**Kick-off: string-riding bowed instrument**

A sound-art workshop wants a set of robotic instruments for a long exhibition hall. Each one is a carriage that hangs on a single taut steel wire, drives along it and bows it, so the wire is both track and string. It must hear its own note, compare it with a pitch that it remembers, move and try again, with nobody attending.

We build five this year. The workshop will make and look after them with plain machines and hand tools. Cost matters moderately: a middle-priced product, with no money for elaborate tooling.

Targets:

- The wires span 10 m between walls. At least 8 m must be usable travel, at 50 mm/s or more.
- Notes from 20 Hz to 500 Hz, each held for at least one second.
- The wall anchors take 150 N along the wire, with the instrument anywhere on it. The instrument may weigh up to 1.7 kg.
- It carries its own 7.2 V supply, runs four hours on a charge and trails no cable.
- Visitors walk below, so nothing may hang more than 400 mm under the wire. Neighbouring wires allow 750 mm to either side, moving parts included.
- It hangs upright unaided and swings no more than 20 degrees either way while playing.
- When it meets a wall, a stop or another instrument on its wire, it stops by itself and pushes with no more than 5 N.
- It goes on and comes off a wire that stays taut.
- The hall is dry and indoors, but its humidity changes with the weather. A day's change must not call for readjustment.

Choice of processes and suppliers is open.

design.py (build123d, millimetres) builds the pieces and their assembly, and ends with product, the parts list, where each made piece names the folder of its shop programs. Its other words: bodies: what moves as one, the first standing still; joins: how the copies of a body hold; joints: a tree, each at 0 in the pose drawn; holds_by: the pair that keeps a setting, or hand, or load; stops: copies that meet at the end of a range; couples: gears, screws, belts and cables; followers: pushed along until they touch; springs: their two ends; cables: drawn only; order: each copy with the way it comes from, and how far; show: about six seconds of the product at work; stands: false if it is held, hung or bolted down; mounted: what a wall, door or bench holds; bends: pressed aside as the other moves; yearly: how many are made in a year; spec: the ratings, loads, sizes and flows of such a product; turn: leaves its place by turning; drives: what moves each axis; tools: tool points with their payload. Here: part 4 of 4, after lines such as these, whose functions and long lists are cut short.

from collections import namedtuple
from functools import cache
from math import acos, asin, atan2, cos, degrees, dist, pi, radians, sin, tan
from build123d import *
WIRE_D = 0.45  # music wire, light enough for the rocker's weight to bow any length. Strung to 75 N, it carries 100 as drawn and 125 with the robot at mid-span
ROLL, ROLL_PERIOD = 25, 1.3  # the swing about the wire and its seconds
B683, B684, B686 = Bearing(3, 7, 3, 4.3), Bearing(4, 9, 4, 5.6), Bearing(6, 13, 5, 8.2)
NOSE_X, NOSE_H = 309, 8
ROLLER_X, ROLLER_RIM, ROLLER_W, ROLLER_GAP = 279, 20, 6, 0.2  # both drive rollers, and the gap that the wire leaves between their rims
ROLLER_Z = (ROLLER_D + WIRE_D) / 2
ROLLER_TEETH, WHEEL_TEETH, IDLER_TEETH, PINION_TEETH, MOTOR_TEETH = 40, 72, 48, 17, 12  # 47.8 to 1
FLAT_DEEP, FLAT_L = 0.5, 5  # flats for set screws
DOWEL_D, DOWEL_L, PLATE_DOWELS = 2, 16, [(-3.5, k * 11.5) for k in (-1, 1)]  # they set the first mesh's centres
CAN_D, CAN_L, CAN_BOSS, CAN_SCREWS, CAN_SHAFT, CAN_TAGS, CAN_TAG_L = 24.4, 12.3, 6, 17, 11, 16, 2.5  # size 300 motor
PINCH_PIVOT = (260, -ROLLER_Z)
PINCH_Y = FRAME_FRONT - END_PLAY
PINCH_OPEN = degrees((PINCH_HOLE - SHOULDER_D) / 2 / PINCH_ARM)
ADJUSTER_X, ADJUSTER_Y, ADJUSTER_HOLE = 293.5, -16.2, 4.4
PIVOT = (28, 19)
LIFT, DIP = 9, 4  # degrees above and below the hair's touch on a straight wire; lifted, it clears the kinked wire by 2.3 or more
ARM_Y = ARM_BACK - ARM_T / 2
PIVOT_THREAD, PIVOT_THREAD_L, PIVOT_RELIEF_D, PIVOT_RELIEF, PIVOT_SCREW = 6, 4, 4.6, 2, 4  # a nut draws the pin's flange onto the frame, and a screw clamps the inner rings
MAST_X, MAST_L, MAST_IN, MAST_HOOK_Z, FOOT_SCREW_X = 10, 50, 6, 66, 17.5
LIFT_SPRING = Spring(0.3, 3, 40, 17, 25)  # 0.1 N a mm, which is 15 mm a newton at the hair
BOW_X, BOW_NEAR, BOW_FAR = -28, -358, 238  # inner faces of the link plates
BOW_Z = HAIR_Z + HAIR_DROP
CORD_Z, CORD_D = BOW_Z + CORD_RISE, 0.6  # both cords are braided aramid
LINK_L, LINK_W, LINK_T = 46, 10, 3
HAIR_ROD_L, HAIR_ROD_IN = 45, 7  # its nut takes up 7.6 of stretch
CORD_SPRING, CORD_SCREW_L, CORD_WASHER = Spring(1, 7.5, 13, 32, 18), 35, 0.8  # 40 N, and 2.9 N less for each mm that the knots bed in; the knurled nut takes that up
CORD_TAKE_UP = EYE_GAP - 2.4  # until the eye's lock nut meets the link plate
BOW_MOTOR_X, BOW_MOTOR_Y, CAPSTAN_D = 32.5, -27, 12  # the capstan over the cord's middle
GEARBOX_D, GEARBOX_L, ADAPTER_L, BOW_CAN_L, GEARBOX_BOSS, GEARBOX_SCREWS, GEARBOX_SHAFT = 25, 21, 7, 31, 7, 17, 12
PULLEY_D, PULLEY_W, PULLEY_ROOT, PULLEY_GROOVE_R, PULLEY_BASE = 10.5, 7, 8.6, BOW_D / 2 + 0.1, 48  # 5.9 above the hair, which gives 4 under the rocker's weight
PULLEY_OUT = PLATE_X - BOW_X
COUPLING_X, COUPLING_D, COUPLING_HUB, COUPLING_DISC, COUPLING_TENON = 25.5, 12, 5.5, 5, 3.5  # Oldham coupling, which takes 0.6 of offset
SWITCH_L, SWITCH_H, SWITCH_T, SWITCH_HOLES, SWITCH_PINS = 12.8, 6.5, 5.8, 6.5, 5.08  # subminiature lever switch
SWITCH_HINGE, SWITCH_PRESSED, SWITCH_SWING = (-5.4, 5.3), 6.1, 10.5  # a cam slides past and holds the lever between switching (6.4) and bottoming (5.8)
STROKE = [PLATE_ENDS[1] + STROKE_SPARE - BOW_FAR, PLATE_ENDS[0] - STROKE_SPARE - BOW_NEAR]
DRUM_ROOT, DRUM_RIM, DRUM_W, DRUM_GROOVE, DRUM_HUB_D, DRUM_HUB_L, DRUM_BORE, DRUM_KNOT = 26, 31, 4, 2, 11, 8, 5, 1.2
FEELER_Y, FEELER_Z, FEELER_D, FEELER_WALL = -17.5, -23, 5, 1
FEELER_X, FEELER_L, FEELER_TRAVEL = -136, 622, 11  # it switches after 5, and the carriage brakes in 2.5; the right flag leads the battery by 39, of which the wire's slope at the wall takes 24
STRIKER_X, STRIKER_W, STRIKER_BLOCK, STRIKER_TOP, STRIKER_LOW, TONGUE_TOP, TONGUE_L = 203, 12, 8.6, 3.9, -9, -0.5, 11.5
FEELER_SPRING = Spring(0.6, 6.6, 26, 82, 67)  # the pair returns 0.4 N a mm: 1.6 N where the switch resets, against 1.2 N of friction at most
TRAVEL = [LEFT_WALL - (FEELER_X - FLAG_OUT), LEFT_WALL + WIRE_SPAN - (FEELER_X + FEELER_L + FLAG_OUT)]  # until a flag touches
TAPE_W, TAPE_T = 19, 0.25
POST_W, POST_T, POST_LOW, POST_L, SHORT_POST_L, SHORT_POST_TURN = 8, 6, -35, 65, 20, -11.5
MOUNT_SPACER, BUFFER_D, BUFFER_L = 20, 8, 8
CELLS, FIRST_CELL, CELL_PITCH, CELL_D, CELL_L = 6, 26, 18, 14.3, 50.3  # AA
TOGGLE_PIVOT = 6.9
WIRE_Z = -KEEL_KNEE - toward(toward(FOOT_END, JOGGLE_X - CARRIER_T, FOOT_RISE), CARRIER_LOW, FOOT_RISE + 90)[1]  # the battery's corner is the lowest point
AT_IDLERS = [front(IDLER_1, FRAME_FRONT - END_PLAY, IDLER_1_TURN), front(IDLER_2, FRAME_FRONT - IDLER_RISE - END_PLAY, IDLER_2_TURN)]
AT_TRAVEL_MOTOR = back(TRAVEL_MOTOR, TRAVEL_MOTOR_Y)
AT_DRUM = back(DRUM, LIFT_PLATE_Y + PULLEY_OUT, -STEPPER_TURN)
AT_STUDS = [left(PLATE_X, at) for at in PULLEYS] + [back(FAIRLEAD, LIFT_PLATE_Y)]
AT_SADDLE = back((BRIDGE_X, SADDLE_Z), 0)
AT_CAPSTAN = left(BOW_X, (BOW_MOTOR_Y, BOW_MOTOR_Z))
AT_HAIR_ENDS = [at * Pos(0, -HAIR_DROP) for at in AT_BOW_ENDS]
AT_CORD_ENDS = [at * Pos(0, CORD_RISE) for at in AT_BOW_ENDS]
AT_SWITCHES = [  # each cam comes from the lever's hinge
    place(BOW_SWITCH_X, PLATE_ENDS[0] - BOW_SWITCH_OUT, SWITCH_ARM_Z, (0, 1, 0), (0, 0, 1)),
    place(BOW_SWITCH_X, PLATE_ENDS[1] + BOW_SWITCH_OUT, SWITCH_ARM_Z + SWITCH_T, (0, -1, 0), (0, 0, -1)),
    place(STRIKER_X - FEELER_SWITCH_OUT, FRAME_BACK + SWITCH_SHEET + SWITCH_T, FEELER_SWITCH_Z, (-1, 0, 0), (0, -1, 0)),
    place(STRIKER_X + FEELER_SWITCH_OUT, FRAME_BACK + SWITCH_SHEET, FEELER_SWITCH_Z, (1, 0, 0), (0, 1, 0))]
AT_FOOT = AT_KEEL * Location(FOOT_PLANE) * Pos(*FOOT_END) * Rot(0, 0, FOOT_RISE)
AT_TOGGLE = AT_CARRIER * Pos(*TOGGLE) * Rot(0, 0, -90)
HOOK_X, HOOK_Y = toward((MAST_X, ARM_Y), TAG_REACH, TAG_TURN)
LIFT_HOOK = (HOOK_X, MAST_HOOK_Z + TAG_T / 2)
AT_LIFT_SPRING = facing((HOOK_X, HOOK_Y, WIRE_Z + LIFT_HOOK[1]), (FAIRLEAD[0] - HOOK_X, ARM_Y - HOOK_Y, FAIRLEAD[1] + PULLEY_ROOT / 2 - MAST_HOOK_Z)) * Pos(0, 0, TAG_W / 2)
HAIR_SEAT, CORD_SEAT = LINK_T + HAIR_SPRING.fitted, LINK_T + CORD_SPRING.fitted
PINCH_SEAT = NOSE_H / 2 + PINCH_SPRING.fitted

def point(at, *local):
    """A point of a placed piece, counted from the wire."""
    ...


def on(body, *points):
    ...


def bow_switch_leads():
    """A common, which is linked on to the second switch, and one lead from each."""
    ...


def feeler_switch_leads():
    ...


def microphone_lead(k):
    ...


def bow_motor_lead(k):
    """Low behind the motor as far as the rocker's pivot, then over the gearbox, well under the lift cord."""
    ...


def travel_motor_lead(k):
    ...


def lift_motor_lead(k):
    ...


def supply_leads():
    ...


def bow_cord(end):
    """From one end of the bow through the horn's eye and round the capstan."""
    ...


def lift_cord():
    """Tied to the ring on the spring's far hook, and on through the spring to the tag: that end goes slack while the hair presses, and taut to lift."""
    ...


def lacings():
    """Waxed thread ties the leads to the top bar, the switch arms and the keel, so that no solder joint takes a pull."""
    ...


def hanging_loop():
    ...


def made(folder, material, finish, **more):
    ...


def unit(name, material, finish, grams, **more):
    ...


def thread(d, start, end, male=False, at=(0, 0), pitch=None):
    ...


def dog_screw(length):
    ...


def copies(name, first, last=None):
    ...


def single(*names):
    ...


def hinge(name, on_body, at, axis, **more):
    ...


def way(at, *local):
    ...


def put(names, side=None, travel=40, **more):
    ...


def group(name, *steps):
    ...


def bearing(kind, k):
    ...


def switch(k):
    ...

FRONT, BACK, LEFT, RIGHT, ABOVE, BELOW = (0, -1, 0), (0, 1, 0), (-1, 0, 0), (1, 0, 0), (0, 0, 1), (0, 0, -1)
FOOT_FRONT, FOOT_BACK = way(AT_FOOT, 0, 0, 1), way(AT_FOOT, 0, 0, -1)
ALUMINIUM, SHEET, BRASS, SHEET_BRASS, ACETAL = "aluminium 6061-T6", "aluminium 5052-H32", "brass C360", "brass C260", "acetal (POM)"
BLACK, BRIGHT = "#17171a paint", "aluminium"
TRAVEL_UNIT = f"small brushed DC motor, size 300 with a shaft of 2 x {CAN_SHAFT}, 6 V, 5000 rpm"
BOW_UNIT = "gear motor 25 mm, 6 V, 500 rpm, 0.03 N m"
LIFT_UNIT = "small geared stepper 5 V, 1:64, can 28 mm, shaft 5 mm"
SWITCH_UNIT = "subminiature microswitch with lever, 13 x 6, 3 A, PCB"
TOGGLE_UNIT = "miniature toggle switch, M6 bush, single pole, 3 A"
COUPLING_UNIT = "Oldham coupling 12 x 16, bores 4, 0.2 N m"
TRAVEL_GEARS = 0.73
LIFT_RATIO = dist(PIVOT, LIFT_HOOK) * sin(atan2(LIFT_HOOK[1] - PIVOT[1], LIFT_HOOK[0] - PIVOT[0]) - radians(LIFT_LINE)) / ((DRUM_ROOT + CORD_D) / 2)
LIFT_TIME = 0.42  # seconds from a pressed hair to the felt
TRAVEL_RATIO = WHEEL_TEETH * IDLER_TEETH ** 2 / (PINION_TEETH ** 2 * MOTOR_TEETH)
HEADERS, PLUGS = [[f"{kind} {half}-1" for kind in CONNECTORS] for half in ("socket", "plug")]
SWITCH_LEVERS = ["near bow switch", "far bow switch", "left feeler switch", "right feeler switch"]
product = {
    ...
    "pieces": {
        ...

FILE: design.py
        "Travel spacer": unit("aluminium round spacer M3 x 10, plain, outside 6", "aluminium", BRIGHT, 0.55),
        "Travel dowel": {"bought": f"ISO2338 {DOWEL_D}x{DOWEL_L}"},
        "Travel plate screw": {"bought": "ISO4762 M3x16"},
        "Travel motor": unit(TRAVEL_UNIT, "steel", "zinc steel", 21.6, threads=[thread(2, 0, -3, at=(0, k * CAN_SCREWS / 2)) for k in (-1, 1)]),
        "Travel motor shaft": unit(TRAVEL_UNIT, "steel", "steel", 0.3),
        "Travel motor screw": {"bought": "ISO7045 M2x4"},
        "Motor pinion": unit("motor pinion, module 0.5, 12 teeth, 8 long, bore 1.97", "brass", "brass", 1.8),
        "Suppressor": unit("film capacitor 100 nF 100 V, pitch 15", "polyester", "red plastic", 0.9),

        "Lift plate": made("lift_plate", SHEET, BRIGHT),
        "Lift spacer": unit("aluminium round spacer M3 x 15, plain, outside 6", "aluminium", BRIGHT, 0.82),
        "Lift motor washer": {"bought": "ISO7089 M3"},
        "Lift motor screw": {"bought": "ISO4762 M3x25"},
        "Lift motor nut": {"bought": "ISO4032 M3"},
        "Lift motor": unit(LIFT_UNIT, "zinc steel", "zinc steel", 38),
        "Lift motor cover": unit(LIFT_UNIT, "abs", "#d8d8d0 plastic", 1),
        "Lift motor shaft": unit(LIFT_UNIT, "steel", "brass", 2),
        "Lift drum": made("lift_drum", ALUMINIUM, BRIGHT),
        "Drum set screw": {"bought": "ISO4026 M3x4"},

        "Rocker arm": made("rocker_arm", ALUMINIUM, BLACK),
        "Rocker bush": made("rocker_bush", BRASS, "brass"),
        "Rocker pin": made("rocker_pin", "stainless steel 420", "steel"),
        "Pin nut": {"bought": f"ISO4035 M{PIVOT_THREAD}"},
        "Rocker bearing inner": {"bought": "BEARING 686"},
        "Rocker bearing outer": {"bought": "BEARING 686"},
        "Bearing spacer": made("bearing_spacer", BRASS, "brass"),
        "Rocker screw": {"bought": f"ISO7380 M{PIVOT_SCREW}x6"},
        "Guide plate": made("guide_plate", ALUMINIUM, BRIGHT),
        "Arm screw": {"bought": "ISO4762 M2.5x10"},
        "Guide horn": made("guide_horn", SHEET_BRASS, "brass"),
        "Cord guide": unit("ceramic thread eyelet, bore 2, outside 4", "ceramic", "white plastic", 0.07),
        "Stop collar": made("stop_collar", "rubber", "grey rubber"),
        "Horn screw": {"bought": "ISO7045 M2x6"},
        "Roller stud": made("roller_stud", BRASS, "brass"),
        "Guide roller": made("guide_roller", BRASS, "brass"),
        "Guide bearing inner": {"bought": "BEARING 683"},
        "Guide bearing outer": {"bought": "BEARING 683"},
        "Stud nut": {"bought": "ISO4032 M3"},
        "Fairlead nut": {"bought": "ISO10511 M3"},
        "Motor bracket": made("motor_bracket", SHEET, BRIGHT),
        "Bracket screw": {"bought": "ISO7380 M3x8"},
        "Mast": {"bought": f"ROD M3x{MAST_L}"},
        "Mast nut": {"bought": "ISO4032 M3"},
        "Mast tag": unit("flat solder tag for M3, 15 long, 0.5 thick", "brass, tinned", "tinned", 0.17),
        "Lift spring": made("lift_spring", "spring steel", "steel"),
        "Cord ring": unit("solid rigging ring 3 mm", "stainless steel", "steel", 0.03),
        "Bow gearbox": unit(BOW_UNIT, "steel", "zinc steel", 36, threads=[thread(3, 0, -5, at=(k * GEARBOX_SCREWS / 2, 0)) for k in (-1, 1)]),
        "Bow motor flange": unit(BOW_UNIT, "PA6", "black plastic", 3),
        "Bow motor": unit(BOW_UNIT, "steel", "zinc steel", 47),
        "Bow motor shaft": unit(BOW_UNIT, "steel", "steel", 2),
        "Bow motor screw": {"bought": "ISO7380 M3x6"},
        "Coupling": unit(COUPLING_UNIT, "aluminium", BRIGHT, 1.7, threads=[{**thread(3, 0, 0), "from": [0, COUPLING_D / 2, COUPLING_HUB / 2], "to": [0, B684.bore / 2 - FLAT_DEEP, COUPLING_HUB / 2]}]),
        "Coupling disc": unit(COUPLING_UNIT, ACETAL, "black plastic", 0.5),
        "Capstan shaft": made("capstan_shaft", "stainless steel 303", "steel"),
        "Capstan": made("capstan", BRASS, "brass"),
        "Shaft set screw": {"bought": "ISO4026 M3x3"},
        "Switch arm": made("switch_arm", SHEET, BRIGHT),
        "Switch plate": made("switch_plate", SHEET, BRIGHT),
        "Setting screw": {"bought": "ISO7045 M2x6"},
        "Switch case": unit(SWITCH_UNIT, "pbt", "black plastic", 0.45),
        "Switch terminals": unit(SWITCH_UNIT, "brass", "silver-plated", 0.066),
        "Switch lever": unit(SWITCH_UNIT, "stainless steel 301", "stainless steel", 0.1),
        "Switch screw": {"bought": "ISO7045 M1.6x8"},

        "Bow tube": made("bow_tube", ALUMINIUM, BRIGHT),
        "Bow plug": made("bow_plug", ALUMINIUM, BRIGHT),
        "Link plate": made("link_plate", SHEET, BRIGHT),
        "Link screw": {"bought": "ISO7380 M3x8"},
        "Switch cam": made("switch_cam", "phenolic laminate", "#4a3420 plastic"),
        "Hair": unit("hank of violin bow hair", "horsehair", "#f4efe2 plastic", 5, flexible=True),
        "Ferrule": made("ferrule", BRASS, "brass"),
        "Hair screw": {"bought": "ISO7380 M3x20"},
        "Hair tensioner": {"bought": f"ROD M3x{HAIR_ROD_L}"},
        "Hair spring": made("hair_spring", "spring steel", "steel"),
        "Hair washer": {"bought": "ISO7089 M3"},
        "Hair nut": {"bought": "ISO10511 M3"},
        "Cord eye": made("cord_eye", ALUMINIUM, BRIGHT),
        "Cord tensioner": {"bought": "ROD M3x25"},
        "Cord nut": {"bought": "DIN466 M3", "finish": "brass"},
        "Cord spring": made("cord_spring", "spring steel", "steel"),
        "Cord washer": unit("large washer ISO 7093 M3", "steel", "zinc steel", 0.35),
        "Cord screw": {"bought": f"ISO7380 M3x{CORD_SCREW_L}"},
        "Bow lock nut": {"bought": "ISO4032 M3"},

        "Feeler rod": made("feeler_rod", ALUMINIUM, BRIGHT),
        "Rod guide": made("rod_guide", BRASS, "brass"),
        "Rod guide nut": {"bought": "ISO4035 M3"},
        "Striker": made("striker", ACETAL, "#eee8d8 plastic"),
        "Striker set screw": dog_screw(8),
        "Feeler spring": made("feeler_spring", "stainless steel 304", "steel"),
        "Flag": made("flag", SHEET, BRIGHT),
        "Flag screw": {"bought": "ISO7045 M2x8"},
        "Flag nut": {"bought": "ISO4032 M2"},

        "Microphone plate": made("microphone_plate", SHEET_BRASS, "brass"),
        "Grommet": unit("silicone sleeve 3 x 4.5 x 5", "silicone", "black rubber", 0.06),
        "Microphone cup": made("microphone_cup", BRASS, "brass"),
        "Foam ring": made("foam_ring", "foam", "#202020 foam"),
        "Microphone": unit("electret microphone, 9.7 mm capsule, 2 V", "aluminium", "aluminium", 0.6),
        "Microphone screw": {"bought": "ISO7045 M2x6"},

        "Belly": made("belly", "PETG", "#f3f1f0 plastic"),
        "Belly bar": made("belly_bar", "spruce", "spruce"),
        "Bowl": made("bowl", "PETG", "#f3f1f0 plastic"),
        "Seam tape": unit(f"woven glass tape {TAPE_W} x {TAPE_T}, laid in clear polyurethane adhesive", "glass fabric", "#f6f5f2 plastic", 7, flexible=True),
        "Long post": made("long_post", ALUMINIUM, BRIGHT),
        "Short post": made("short_post", ALUMINIUM, BRIGHT),
        "Post side screw": {"bought": "ISO7045 M2x10"},
        "Mount spacer": unit("aluminium round spacer M3 x 20, threaded, outside 6", "aluminium", BRIGHT, 1.21, threads=[thread(3, 0, MOUNT_SPACER)]),
        "Mount screw": {"bought": "ISO10642 M3x10"},
        "Isolator": unit("rubber buffer mount 8 x 8 M3, stud 6 mm and tapped hole", "rubber", "grey rubber", 1.2, threads=[thread(3, 0, -6, True), thread(3, BUFFER_L, BUFFER_L - 4)]),
        "Gate spacer": unit("aluminium round spacer M3 x 20, plain, outside 6", "aluminium", BRIGHT, 1.09),
        "Post washer": {"bought": "ISO7089 M3"},
        "Post screw": {"bought": "ISO4762 M3x10"},
        "Gate screw": {"bought": "ISO4762 M3x30"},
        "Bridge patch": made("bridge_patch", "acrylic", "clear"),
        "Bridge": made("bridge", "phenolic laminate", "#4a3420 plastic"),
        "Saddle": made("saddle", "stainless steel 420", "steel"),

        "Keel": made("keel", "stainless steel 304", "stainless steel"),
        "Keel post": made("keel_post", ALUMINIUM, BRIGHT),
        "Keel dog screw": dog_screw(6),
        "Keel set screw": {"bought": "ISO4026 M3x5"},
        "Board": made("board", "FR4", "#d2b450 plastic"),
        "Board rail": made("board_rail", ALUMINIUM, BRIGHT),
        "Upper board screw": {"bought": "ISO7380 M3x6"},
        "Lower board screw": {"bought": "ISO7380 M3x10"},
        "Board rail screw": {"bought": "ISO4762 M2.5x5"},
        "Heat sink": made("heat_sink", ALUMINIUM, BRIGHT),
        "Upper sink screw": {"bought": "ISO4762 M2.5x6"},
        "Lower sink screw": {"bought": "ISO4762 M2.5x10"},
        "Regulator": unit("low-drop regulator SPX2920U-5.0, TO-220, 5 V 0.4 A", "epoxy", "black plastic", 1.9),
        "Regulator screw": {"bought": "ISO7380 M3x6"},
        "Supply socket": unit("JST VH header, 2 ways, 10 A", "PA66", "#efe9d6 plastic", 0.6),
        "Supply plug": unit("JST VH plug, 2 ways, 10 A", "PA66", "#efe9d6 plastic", 0.9),
        "Signal socket": unit("JST PH header, 2 ways, 2 A", "PA66", "#efe9d6 plastic", 0.15),
        "Signal plug": unit("JST PH plug, 2 ways, 2 A", "PA66", "#efe9d6 plastic", 0.15),
        "Two-way socket": unit("JST XH header, 2 ways, 3 A", "PA66", "#efe9d6 plastic", 0.25),
        "Two-way plug": unit("JST XH plug, 2 ways, 3 A", "PA66", "#efe9d6 plastic", 0.25),
        "Three-way socket": unit("JST XH header, 3 ways, 3 A", "PA66", "#efe9d6 plastic", 0.33),
        "Three-way plug": unit("JST XH plug, 3 ways, 3 A", "PA66", "#efe9d6 plastic", 0.33),
        "Five-way socket": unit("JST XH header, 5 ways, 3 A", "PA66", "#efe9d6 plastic", 0.5),
        "Five-way plug": unit("JST XH plug, 5 ways, 3 A", "PA66", "#efe9d6 plastic", 0.5),
        "Six-way socket": unit("JST XH header, 6 ways, 3 A", "PA66", "#efe9d6 plastic", 0.6),
        "Six-way plug": unit("JST XH plug, 6 ways, 3 A", "PA66", "#efe9d6 plastic", 0.6),

        "Battery clamp": made("battery_clamp", ALUMINIUM, BRIGHT),
        "Battery carrier": made("battery_carrier", SHEET, BRIGHT),
        "Clamp screw": {"bought": "ISO4762 M3x20"},
        "Clamp nut": {"bought": "ISO10511 M3"},
        "Cell board": made("cell_board", "FR4", "#5a3824 plastic"),
        "Cell board screw": {"bought": "ISO7380 M3x8"},
        "Cell board nut": {"bought": "ISO4032 M3"},
        "Cell clip": unit("spring clip for an AA cell, with sprung end contact, to solder", "spring steel", "nickel plated", 1.1, flexible=True),
        "Cell": unit("NiMH cell AA, 1.2 V, 2 Ah", "steel", "#141c34 plastic", 27),
        "Fuse": unit("resettable strap fuse 2 A 15 V", "polymer", "yellow plastic", 0.8),
        "Main switch": unit(TOGGLE_UNIT, "brass", "nickel plated", 2.1, threads=[thread(6, 0.5, 9, True, pitch=0.75)]),
        "Main switch case": unit(TOGGLE_UNIT, "thermoset plastic", "black plastic", 1.2),
        "Main switch terminals": unit(TOGGLE_UNIT, "brass", "tinned", 0.12),
        "Main switch lever": unit(TOGGLE_UNIT, "brass", "chrome", 0.9),
        "Main switch nut": unit("panel nut M6 x 0.75", "brass", "nickel plated", 0.4, threads=[thread(6, 0, 2, pitch=0.75)]),
    },
    "bodies": {
        "wire": ["Wire-1"],
        "carriage": [
            *single("Frame", "Top rail", "Low rail", "Shelf", "Felt pad", "Down stop", "Bearing housing", "Switch plate", "Short idler pin", "Long idler pin", "Pinch pin", "Rocker pin", "Pin nut", "Bearing spacer", "Rocker screw", "Spring lug", "Pinch spring", "Wire guide", "Keeper",
                    "Travel plate", "Travel motor", "Suppressor", "Lift plate", "Lift motor", "Lift motor cover", "Microphone plate", "Grommet", "Microphone cup", "Foam ring", "Microphone",
                    "Belly", "Belly bar", "Bowl", "Seam tape", "Long post", "Short post", "Gate spacer", "Gate screw", "Bridge patch", "Bridge", "Keel", "Keel dog screw", "Board", "Board rail", "Upper board screw", "Lower board screw",
                    "Heat sink", "Upper sink screw", "Lower sink screw", "Regulator", "Regulator screw", "Battery clamp", "Battery carrier", "Cell board", "Fuse",
                    "Main switch", "Main switch case", "Main switch terminals", "Main switch nut"),
            *[c for name in ("Nose screw", "Travel spacer", "Travel dowel", "Travel plate screw", "Travel motor screw", "Lift spacer", "Lift motor washer", "Lift motor screw", "Lift motor nut", "Feeler spring", "Microphone screw", "Board rail screw",
                             "Clamp screw", "Clamp nut", "Cell board screw", "Cell board nut", "Mount spacer", "Mount screw", "Post screw", "Rocker bearing inner") for c in copies(name, 2)],
            *[c for name in ("Pin clip", "Rod guide", "Rod guide nut", "Isolator", "Post washer", "Keel set screw") for c in copies(name, 3)],
            *[c for name in ("Keel post", "Post side screw") for c in copies(name, 4)], *HEADERS, *PLUGS,
            *copies("Frame screw", 8), *copies("Cell", CELLS), *copies("Cell clip", 2 * CELLS), *copies("Drive bearing outer", 2), "Roller stud-5", "Guide bearing inner-5", "Guide bearing inner-10", "Fairlead nut-1",
            *copies("Switch case", 3, 4), *copies("Switch terminals", 3, 4), *copies("Switch screw", 5, 8), *copies("Setting screw", 5, 6), *copies("Guide bearing outer", 11, 12)],
        "saddle": ["Saddle-1", *copies("Guide bearing inner", 11, 12)],
        "drive roller": [*single("Upper roller", "Roller gear", "Wheel", "Wheel set screw"), *copies("Drive bearing inner", 2)],
        "pinch": [*single("Pinch arm", "Pinch stud", "Pinch screw", "Pinch lock nut", "Pinch washer"), *copies("Drive bearing inner", 3, 4)],
        "pinch roller": ["Lower roller-1", "Roller gear-2", *copies("Drive bearing outer", 3, 4)],
        "first idler": ["Idler pinion-1", "Idler gear-1"],
        "second idler": ["Idler pinion-2", "Idler gear-2"],
        "travel rotor": single("Travel motor shaft", "Motor pinion"),
        "rocker": [
            *single("Rocker arm", "Rocker bush", "Guide plate", "Motor bracket", "Bracket screw", "Mast", "Mast tag", "Lift spring", "Cord ring", "Bow gearbox", "Bow motor flange", "Bow motor"),
            "Bearing housing-2", *copies("Drive bearing outer", 5, 6), *copies("Mast nut", 3), *copies("Guide bearing inner", 6, 9),
            *[c for name in ("Rocker bearing outer", "Arm screw", "Guide horn", "Cord guide", "Stop collar", "Bow motor screw", "Switch arm", "Switch case", "Switch terminals") for c in copies(name, 2)],
            *[c for name in ("Horn screw", "Roller stud", "Guide bearing inner", "Stud nut", "Setting screw", "Switch screw") for c in copies(name, 4)]],
        "bow": [
            *single("Bow tube", "Hair", "Hair screw", "Hair tensioner", "Hair spring", "Hair washer", "Hair nut", "Cord tensioner", "Cord nut", "Cord spring", "Cord eye"), *copies("Bow lock nut", 2), "Bow lock nut-4",
            *[c for name in ("Bow plug", "Link plate", "Link screw", "Switch cam", "Ferrule") for c in copies(name, 2)]],
        "cord end": [*single("Cord screw", "Cord washer"), "Cord eye-2", "Bow lock nut-3"],
        "capstan": [*single("Bow motor shaft", "Coupling disc", "Capstan shaft", "Capstan"), *copies("Coupling", 2), *copies("Drive bearing inner", 5, 6), *copies("Shaft set screw", 3)],
        **{f"guide roller {k}": [f"Guide roller-{k}", f"Guide bearing outer-{k}", f"Guide bearing outer-{k + 5}"] for k in (1, 2, 3, 4)},
        "fairlead": ["Guide roller-5", "Guide bearing outer-5", "Guide bearing outer-10"],
        "lift drum": single("Lift motor shaft", "Lift drum", "Drum set screw"),
        "feeler": [*single("Feeler rod", "Striker", "Striker set screw"), *copies("Flag", 2), *copies("Flag screw", 4), *copies("Flag nut", 4)],
        **{name: [f"Switch lever-{k}"] for k, name in enumerate(SWITCH_LEVERS, 1)},
        "main switch": ["Main switch lever-1"],
    },
    "joins": [
        ["Felt pad-1", "Shelf-1", "glue"], ["Bearing housing-1", "Frame-1", "glue"], ["Bearing housing-2", "Guide plate-1", "glue"],
        *[[f"Drive bearing outer-{k}", seat, "glue"] for k, seat in enumerate(["Bearing housing-1"] * 2 + ["Lower roller-1"] * 2 + ["Bearing housing-2"] * 2, 1)],
        *[[f"Drive bearing inner-{k}", "Upper roller-1", "press"] for k in (1, 2)],  # ground to k5 and drawn at the nominal size
        *[[f"Drive bearing inner-{k}", shaft, "glue"] for k, shaft in enumerate(["Pinch stud-1"] * 2 + ["Capstan shaft-1"] * 2, 3)],
        *[[pin, "Frame-1", "press"] for pin in copies("Travel dowel", 2) + single("Pinch pin", "Short idler pin", "Long idler pin")],
        ["Roller gear-1", "Upper roller-1", "press"], ["Roller gear-2", "Lower roller-1", "press"], ["Pinch stud-1", "Pinch arm-1", "press"],
        *[[f"Idler gear-{k}", f"Idler pinion-{k}", "press"] for k in (1, 2)],
        ["Motor pinion-1", "Travel motor shaft-1", "press"], ["Suppressor-1", "Travel motor-1", "solder"],
        ["Rocker bush-1", "Rocker arm-1", "glue"], *[[ring, "Rocker bush-1", "glue"] for ring in copies("Rocker bearing outer", 2)],
        *[[f"Guide bearing {ring}-{k + 1}", f"{seat}-{k % 5 + 1}", "glue"] for ring, seat in (("inner", "Roller stud"), ("outer", "Guide roller")) for k in range(10)],
        *[[f"Guide bearing {ring}-{k}", seat, "glue"] for ring, seat in (("inner", "Saddle-1"), ("outer", "Bridge-1")) for k in (11, 12)],
        *[[f"{name}-{k}", f"Guide horn-{k}", "glue"] for name in ("Cord guide", "Stop collar") for k in (1, 2)],
        *[[f"{name}-{k}", other, "glue"] for name, other in (("Bow plug", "Bow tube-1"), ("Switch cam", "Bow tube-1"), ("Ferrule", "Hair-1")) for k in (1, 2)],
        ["Foam ring-1", "Microphone cup-1", "glue"], ["Microphone-1", "Foam ring-1", "glue"],
        *[[name, "Belly-1", "glue"] for name in single("Belly bar", "Bowl", "Seam tape", "Long post", "Short post", "Bridge patch")],
        ["Seam tape-1", "Bowl-1", "glue"], ["Gate spacer-1", "Long post-1", "glue"], ["Bridge-1", "Bridge patch-1", "glue"], ["Grommet-1", "Frame-1", "glue"],
        *[[name, "Board-1", "solder"] for name in ["Regulator-1", *HEADERS]],
        *[[*pair, "press"] for pair in zip(PLUGS, HEADERS)],  # they latch by two pips, the supply's by a hook, and come out by hand
        ["Battery clamp-1", "Keel-1", "clamp"],
        *[[name, "Cell board-1", "solder"] for name in ["Fuse-1", *copies("Cell clip", 2 * CELLS)]],
        *[[f"Cell clip-{k + 1}", f"Cell-{k % CELLS + 1}", "clamp"] for k in range(2 * CELLS)],
    ],

    "joints": [
        {"name": "travel", "type": "turn-slide", "on": "wire", "moves": "carriage", "at": [ROLLER_X, 0, WIRE_Z], "axis": [1, 0, 0], "range": {"slide": TRAVEL, "turn": [-ROLL, ROLL]}},  # the flags end the travel at the walls; only the weight below the wire ends the swing
        hinge("saddle", "carriage", point(AT_SADDLE), BACK),
        hinge("drive roller", "carriage", (ROLLER_X, 0, ROLLER_Z), BACK),
        hinge("pinch", "carriage", (PINCH_PIVOT[0], PINCH_Y, PINCH_PIVOT[1]), BACK, range=[0, PINCH_OPEN]),
        hinge("pinch roller", "pinch", (ROLLER_X, 0, -ROLLER_Z), BACK),
        hinge("second idler", "carriage", point(AT_IDLERS[1]), BACK),
        hinge("first idler", "carriage", point(AT_IDLERS[0]), BACK),
        hinge("travel rotor", "carriage", point(AT_TRAVEL_MOTOR), BACK),
        hinge("lift", "carriage", (PIVOT[0], ARM_Y, PIVOT[1]), BACK, moves="rocker", range=[-DIP, LIFT]),
        {"name": "stroke", "type": "slide", "on": "rocker", "moves": "bow", "at": [BOW_X, BOW_MOTOR_Y, WIRE_Z + BOW_Z], "axis": [0, 1, 0], "range": STROKE},
        {"name": "cord end", "type": "slide", "on": "bow", "moves": "cord end", "at": [BOW_X, BOW_FAR, WIRE_Z + CORD_Z], "axis": [0, 1, 0], "range": [0, CORD_TAKE_UP], "holds_by": "load"},  # the cord pulls it in against its spring
        hinge("capstan", "rocker", point(AT_CAPSTAN), RIGHT),
        *[hinge(f"guide roller {k}", "rocker", point(at, 0, 0, PULLEY_OUT), RIGHT) for k, at in enumerate(AT_STUDS[:4], 1)],
        hinge("fairlead", "carriage", point(AT_STUDS[4], 0, 0, PULLEY_OUT), BACK),
        hinge("lift drum", "carriage", point(AT_DRUM), BACK),
        {"name": "feeler", "type": "slide", "on": "carriage", "moves": "feeler", "at": [STRIKER_X, FEELER_Y, WIRE_Z + FEELER_Z], "axis": [1, 0, 0], "range": [-FEELER_TRAVEL, FEELER_TRAVEL]},
        *[hinge(name, body, point(at, *SWITCH_HINGE, SWITCH_T / 2), way(at, 0, 0, -1), range=[0, SWITCH_SWING]) for name, body, at in zip(SWITCH_LEVERS, ["rocker"] * 2 + ["carriage"] * 2, AT_SWITCHES)],
        hinge("main switch", "carriage", point(AT_TOGGLE, 0, 0, TOGGLE_PIVOT), way(AT_TOGGLE, 0, 1, 0), range=[0, 25], holds_by=["Main switch lever-1", "Main switch-1"]),
    ],
    "stops": [
        {"joint": "pinch", "at": 0, "between": ["Lower roller-1", "Wire-1"]},
        {"joint": "pinch", "at": PINCH_OPEN, "between": ["Pinch stud-1", "Frame-1"]},
        {"joint": "lift", "at": -DIP, "between": ["Rocker arm-1", "Down stop-1"]},
        {"joint": "lift", "at": LIFT, "between": ["Bow motor-1", "Felt pad-1"]},
        {"joint": "stroke", "at": STROKE[0], "between": ["Switch cam-2", "Stop collar-2"]},
        {"joint": "stroke", "at": STROKE[1], "between": ["Switch cam-1", "Stop collar-1"]},
        {"joint": "cord end", "at": CORD_TAKE_UP, "between": ["Bow lock nut-3", "Link plate-2"]},
        *[{"joint": "feeler", "at": k * FEELER_TRAVEL, "between": ["Striker-1", "Frame-1"]} for k in (-1, 1)],
    ],
    "couples": [
        {"follows": "travel.slide", "drive": "drive roller", "between": ["Wire-1", "Upper roller-1"], "friction": True},
        {"follows": "saddle", "drive": "travel.slide", "between": ["Saddle-1", "Wire-1"], "friction": True},
        {"follows": "pinch roller", "drive": "drive roller", "ratio": -1, "between": ["Roller gear-2", "Roller gear-1"]},
        {"follows": "second idler", "drive": "drive roller", "ratio": -WHEEL_TEETH / PINION_TEETH, "between": ["Idler pinion-2", "Wheel-1"]},
        {"follows": "first idler", "drive": "second idler", "ratio": -IDLER_TEETH / PINION_TEETH, "between": ["Idler pinion-1", "Idler gear-2"]},
        {"follows": "travel rotor", "drive": "first idler", "ratio": -IDLER_TEETH / MOTOR_TEETH, "between": ["Motor pinion-1", "Idler gear-1"]},
        {"follows": "capstan", "drive": "stroke", "ratio": 360 / (pi * CAPSTAN_D), "cable": True},
        *[{"follows": f"guide roller {k}", "drive": "stroke", "between": [f"Guide roller-{k}", "Bow tube-1"], "friction": True} for k in (1, 2, 3, 4)],  # only the two that the tube leans on are turned
        {"follows": "lift drum", "drive": "lift", "ratio": LIFT_RATIO, "cable": True},
        {"follows": "fairlead", "drive": "lift", "ratio": LIFT_RATIO * (DRUM_ROOT + CORD_D) / (PULLEY_ROOT + CORD_D), "cable": True},
    ],
    "followers": [{"joint": name, "between": [f"Switch lever-{k}", other], "toward": -1} for k, (name, other) in enumerate(zip(SWITCH_LEVERS, ["Switch cam-1", "Switch cam-2", "Striker-1", "Striker-1"]), 1)],
    "bends": [["Hair-1", "Wire-1"]],
    "springs": [
        {"copy": "Pinch spring-1", "from": on("carriage", (ADJUSTER_X, ADJUSTER_Y, NOSE_H / 2))[0], "to": on("pinch", (ADJUSTER_X, ADJUSTER_Y, PINCH_SEAT))[0]},
        {"copy": "Hair spring-1", "from": on("bow", point(AT_HAIR_ENDS[1], 0, 0, LINK_T))[0], "to": on("bow", point(AT_HAIR_ENDS[1], 0, 0, HAIR_SEAT))[0]},
        {"copy": "Cord spring-1", "from": on("bow", point(AT_CORD_ENDS[1], 0, 0, LINK_T))[0], "to": on("cord end", point(AT_CORD_ENDS[1], 0, 0, CORD_SEAT))[0]},
        {"copy": "Lift spring-1", "from": on("rocker", (HOOK_X, HOOK_Y, LIFT_HOOK[1]))[0], "to": on("rocker", point(AT_LIFT_SPRING, 0, 0, LIFT_SPRING.fitted))[0]},
        *[{"copy": f"Feeler spring-{n}", "from": on("carriage", (STRIKER_X + k * (STRIKER_W / 2 + FEELER_SPRING.fitted), FEELER_Y, FEELER_Z))[0], "to": on("feeler", (STRIKER_X + k * STRIKER_W / 2, FEELER_Y, FEELER_Z))[0]} for n, k in ((1, -1), (2, 1))],
    ],
    "drives": [
        {"joint": "drive roller", "by": ["Travel motor-1", "Travel motor shaft-1"], "rated": round(0.0006 * TRAVEL_GEARS * TRAVEL_RATIO, 3), "peak": round(0.0024 * TRAVEL_GEARS * TRAVEL_RATIO, 2), "speed": round(3200 * 6 / TRAVEL_RATIO, -1)},
        # It stalls at 12 N behind its fuse; the cord slips at 35 N.
        {"joint": "stroke", "by": ["Bow gearbox-1", "Bow motor shaft-1"], "rated": 4.5, "peak": 12, "speed": 300},
        # 34 mN m, 15 rpm; the stepper counts from the felt stop. The cord only lifts. Paid out further, its spring leaves the rocker's weight to the hair: up to 0.84 N, even within 12% along the stroke.
        # That holds the note at 175 mm/s on up to 4.5 m of wire. Beyond, the controller slows the bow, down to 50 mm/s, where no length asks more than 0.72 N.
        {"joint": "lift", "by": ["Lift motor-1", "Lift motor shaft-1"], "rated": round(0.034 * 0.9 * LIFT_RATIO, 2), "peak": round(0.034 * 0.9 * LIFT_RATIO, 2), "speed": round(15 * 6 / LIFT_RATIO)},
    ],
    "tools": [{"on": "Hair-1", "at": [BOW_X, 0, WIRE_Z + WIRE_D / 2], "payload_kg": 0}],
    # Rails: 7.2 V, 2 A from six NiMH cells through the fuse and the main switch (red and black pair, battery plug); 5 V, 0.4 A from the regulator.
    # Travel motor, 0.25 A stalled: half of an L293D and a fuse of its own, travel plug. Bow motor, 1.05 A stalled: bridge of four MOSFETs and a fuse of its own, bow plug. Lift stepper, 0.25 A: second L293D, lift plug.
    # The three run from 7.2 V, and stand until the controller enables them. Microphone, on filtered 5 V: amplifier for 13 Hz to 3 kHz, converter input and comparators, microphone plug.
    # Bow and feeler switches: four inputs and two commons on 5 V, switches plug; each opens, as a broken lead does, to block its motor's way toward it. The main switch cuts all drives; a diode trips the fuse if the cells are reversed.
    "cables": [
        *supply_leads(), *[lead(k) for lead in (bow_motor_lead, travel_motor_lead, microphone_lead) for k in (0, 1)], *[lift_motor_lead(k) for k in range(5)],
        *bow_switch_leads(), *feeler_switch_leads(), *lacings(), lift_cord(), hanging_loop(),
        bow_cord(0), bow_cord(1),  # one cord with a full turn round the capstan, which drives it by friction; drawn as two halves
    ],
    "order": [
        put("Frame-1"), put(single("Pinch pin", "Short idler pin", "Long idler pin"), BACK), put("Rocker pin-1", FRONT), put("Pin nut-1", BACK),
        put(copies("Mount screw", 2), FRONT), put(copies("Mount spacer", 2), BACK), put(copies("Isolator", 3), BACK), put(["Down stop-1", *copies("Travel dowel", 2)], FRONT),
        put("Bearing housing-1", FRONT), put(bearing("Drive", 1), FRONT), put(bearing("Drive", 2), FRONT),
        put(copies("Rod guide", 3), FRONT), put(copies("Rod guide nut", 3), BACK), put(single("Top rail", "Shelf"), FRONT), put("Low rail-1", FRONT), put(copies("Frame screw", 6), BACK), put("Felt pad-1", ABOVE),
        group("pinch arm", put("Pinch arm-1"), put("Pinch stud-1", BACK)), put("@pinch arm", FRONT), put("Pin clip-1", BELOW),
        group("lower roller", put("Lower roller-1"), put("Roller gear-2", FRONT), put(bearing("Drive", 3), FRONT), put(bearing("Drive", 4), FRONT)),
        group("upper roller", put("Upper roller-1"), put("Roller gear-1", FRONT)),
        group("rollers", put("@upper roller"), put("@lower roller", BELOW)), put("@rollers", BACK, 50),  # in mesh, as each gear overlaps the other roller
        put("Spring lug-1", FRONT), put("Wire guide-1", BACK), put(copies("Nose screw", 2), BACK), put("Pinch spring-1", ABOVE), put("Pinch washer-1", ABOVE), put("Pinch screw-1", ABOVE, 50), put("Pinch lock nut-1", BELOW),
        *[group(f"idler {k}", put(f"Idler pinion-{k}"), put(f"Idler gear-{k}", BACK)) for k in (1, 2)],
        put("@idler 1", FRONT), put("Pin clip-2", BELOW), put("@idler 2", FRONT), put("Pin clip-3", BELOW),
        put("Wheel-1", FRONT), put("Wheel set screw-1", ABOVE),
        put("Striker-1", BELOW), put(copies("Feeler spring", 2), BELOW), put("Feeler rod-1", LEFT, 640), put("Striker set screw-1", BELOW),
        put("Switch plate-1", BACK), put(copies("Setting screw", 5, 6), BACK), *[put(switch(k), BACK) for k in (3, 4)], put(copies("Switch screw", 5, 8), BACK),
        put("Flag-1", FRONT), put("Flag-2", ABOVE), put(copies("Flag screw", 2), FRONT), put(copies("Flag screw", 3, 4), ABOVE), put(copies("Flag nut", 2), BACK, 15), put(copies("Flag nut", 3, 4), BELOW),
        group("travel motor", put(single("Travel motor", "Travel motor shaft")), put("Travel plate-1", BACK), put(copies("Travel motor screw", 2), BACK), put("Motor pinion-1", BACK), put("Suppressor-1", FRONT)),
        put(copies("Travel spacer", 2), FRONT), put("@travel motor", FRONT), put(copies("Travel plate screw", 2), FRONT),
        *[group(f"pulley {k}", put(f"Guide roller-{k}"), *[put(bearing("Guide", n), way(at, 0, 0, 1)) for n in (k, k + 5)], put(f"Roller stud-{k}", way(at, 0, 0, -1))) for k, at in enumerate(AT_STUDS, 1)],
        group("lift", put("Lift plate-1"), put("@pulley 5", BACK), put("Fairlead nut-1", FRONT), put(single("Lift motor", "Lift motor cover", "Lift motor shaft"), FRONT), put("Lift drum-1", BACK), put("Drum set screw-1", way(AT_DRUM, 0, 1, 0))),
        put(copies("Lift spacer", 2), FRONT), put("@lift", FRONT), put(copies("Lift motor washer", 2), FRONT), put(copies("Lift motor screw", 2), FRONT), put(copies("Lift motor nut", 2), BACK),
        put("Microphone plate-1", FRONT), put("Grommet-1", FRONT), put("Microphone cup-1", FRONT), put(copies("Microphone screw", 2), FRONT), put("Foam ring-1", FRONT), put("Microphone-1", FRONT),
        group("bow motor", put("Motor bracket-1"), put(single("Bow gearbox", "Bow motor flange", "Bow motor", "Bow motor shaft"), RIGHT), put(copies("Bow motor screw", 2), LEFT), put([*copies("Coupling", 2), "Coupling disc-1"], LEFT), put("Shaft set screw-1", ABOVE)),
        group("hair", put("Hair-1"), put("Ferrule-1", FRONT), put("Ferrule-2", BACK), put("Hair tensioner-1", BACK), put("Bow lock nut-4", BACK, 50)),
        group("rocker", put("Rocker arm-1"), put("Rocker bush-1", FRONT), put(bearing("Rocker", 2), BACK), put("Bearing spacer-1", BACK), put(bearing("Rocker", 1), BACK),
              put("Guide plate-1", LEFT), put(copies("Arm screw", 2), LEFT), put("Bearing housing-2", RIGHT, 80), *[put(bearing("Drive", k), RIGHT, 80) for k in (5, 6)],
              *[put(f"@pulley {k}", LEFT) for k in (1, 2, 3, 4)], put(copies("Stud nut", 4), RIGHT, 80),  # the upper two stay loose in their wide holes until they are set on the tube over a 0.05 shim
              put("Guide horn-1", FRONT), put("Guide horn-2", BACK), put(["Cord guide-1", "Stop collar-1"], FRONT), put(["Cord guide-2", "Stop collar-2"], BACK), put(copies("Horn screw", 2), FRONT), put(copies("Horn screw", 3, 4), BACK),
              put(copies("Switch arm", 2), BELOW), put(copies("Setting screw", 4), BELOW), *[put(switch(k), ABOVE) for k in (1, 2)], put(copies("Switch screw", 4), ABOVE),
              put("@bow motor", ABOVE), put("Bracket screw-1", ABOVE), put("Mast-1", ABOVE), *[put(name, ABOVE, 50) for name in ("Mast nut-1", "Mast nut-2", "Mast tag-1", "Mast nut-3")], put("Lift spring-1", RIGHT), put("Cord ring-1", RIGHT),
              put("Capstan shaft-1", LEFT, 70), put("Capstan-1", LEFT), put(copies("Shaft set screw", 2, 3), ABOVE)),
        put("@rocker", FRONT, 80), put("Rocker screw-1", FRONT),
        put("Bow tube-1", FRONT, 400),  # a finished bow comes out sideways, with the horns on it, once its cord and the two lower rollers are off
        *[put(f"{name}-{k}", side) for name in ("Switch cam", "Bow plug") for k, side in ((1, FRONT), (2, BACK))], put("Link plate-1", FRONT), put("Link screw-1", FRONT),
        put("@hair", LEFT, 30), put("Link plate-2", BACK), put("Link screw-2", BACK), put(copies("Bow lock nut", 3), LEFT), put("Hair screw-1", FRONT), *[put(name, BACK) for name in single("Hair spring", "Hair washer", "Hair nut")],
        put("Cord tensioner-1", FRONT), *[put(name, BACK, 50) for name in single("Cord spring", "Cord washer", "Cord screw")], put("Cord nut-1", FRONT), put("Cord eye-1", BACK, 10), put("Cord eye-2", FRONT, 10),  # the lock nut holds the spring in while the cord is tied
        group("keel", put("Keel-1"), *[put(f"Keel post-{k}", along="Keel-1") for k in (4, 3, 2, 1)], put(["Keel dog screw-1", *copies("Keel set screw", 3)], FRONT)),
        put("@keel", FRONT), put(copies("Frame screw", 7, 8), BACK),
        group("board", put("Board-1"), put("Board rail-1", BACK), put(copies("Board rail screw", 2), FRONT), put("Heat sink-1", FRONT), put(single("Upper sink screw", "Lower sink screw"), BACK),
              put("Regulator-1", FRONT), put("Regulator screw-1", LEFT), put(HEADERS, FRONT)),
        put("@board", BACK), put(single("Upper board screw", "Lower board screw"), BACK),
        group("cell board", put("Cell board-1"), put(["Fuse-1", *copies("Cell clip", 2 * CELLS)], FOOT_FRONT)),
        group("battery", put("Battery carrier-1"), put("@cell board", FOOT_FRONT), put(copies("Cell board screw", 2), FOOT_FRONT), put(copies("Cell board nut", 2), FOOT_BACK),
              put(single("Main switch", "Main switch case", "Main switch terminals", "Main switch lever"), path=[way(AT_TOGGLE, 0, 0, -9.5), way(AT_TOGGLE, 3, 0, -13.5)]),
              put("Main switch nut-1", path=[way(AT_TOGGLE, 0, 0, 8), way(AT_TOGGLE, -3, 0, 13.5)])),
        put("Battery clamp-1", way(AT_FOOT, 1, 0, 0), 70), put("@battery", FOOT_BACK), put(copies("Clamp screw", 2), FOOT_FRONT), put(copies("Clamp nut", 2), FOOT_BACK),
        group("bridge", put("Bridge-1"), *[put(bearing("Guide", k), FRONT) for k in (11, 12)], put("Saddle-1", FRONT)),
        group("resonator", put("Belly-1"), put("Belly bar-1", BACK), put("Bowl-1", BACK), put("Seam tape-1", in_place="wound"), put("Long post-1", LEFT), put("Short post-1", RIGHT),
              put(copies("Post side screw", 2), LEFT), put(copies("Post side screw", 3, 4), (cos(radians(SHORT_POST_TURN)), 0, sin(radians(SHORT_POST_TURN)))),
              put("Gate spacer-1", FRONT), put("Bridge patch-1", FRONT), put("@bridge", FRONT)),
        put("@resonator", BACK), put("Post washer-1", ABOVE), put("Post washer-2", RIGHT), put("Post washer-3", LEFT), put([*copies("Post screw", 2), "Gate screw-1"], BACK),
        put(PLUGS, FRONT), put(copies("Cell", CELLS), FOOT_FRONT),
        put("Wire-1", RIGHT, 700), put("Keeper-1", ABOVE),  # or hung whole on a taut wire, which comes up through the open gate, with the keeper out and the pinch screw backed off
    ],
    "show": [
        {"move": {"lift": -1}, "seconds": 0.1},
        {"move": {"stroke": 115}, "seconds": ROLL_PERIOD},
        {"move": {"lift": LIFT}, "seconds": LIFT_TIME},
        {"move": {"drive roller": -180}, "seconds": ROLL_PERIOD - 2 * LIFT_TIME},
        {"move": {"lift": -2}, "seconds": LIFT_TIME},
        {"move": {"stroke": -115}, "seconds": ROLL_PERIOD},
        {"move": {"lift": LIFT}, "seconds": LIFT_TIME},
        {"move": {"drive roller": 160}, "seconds": ROLL_PERIOD - LIFT_TIME},
        {"move": {"drive roller": 0, "stroke": 0}, "seconds": ROLL_PERIOD},
        {"move": {"lift": 0}, "seconds": LIFT_TIME},
    ],
    "spec": {"grams": 1200, "volts": 7.2, "run_hours": 4},
    "stands": False,
    "mounted": ["Wire-1"],
}
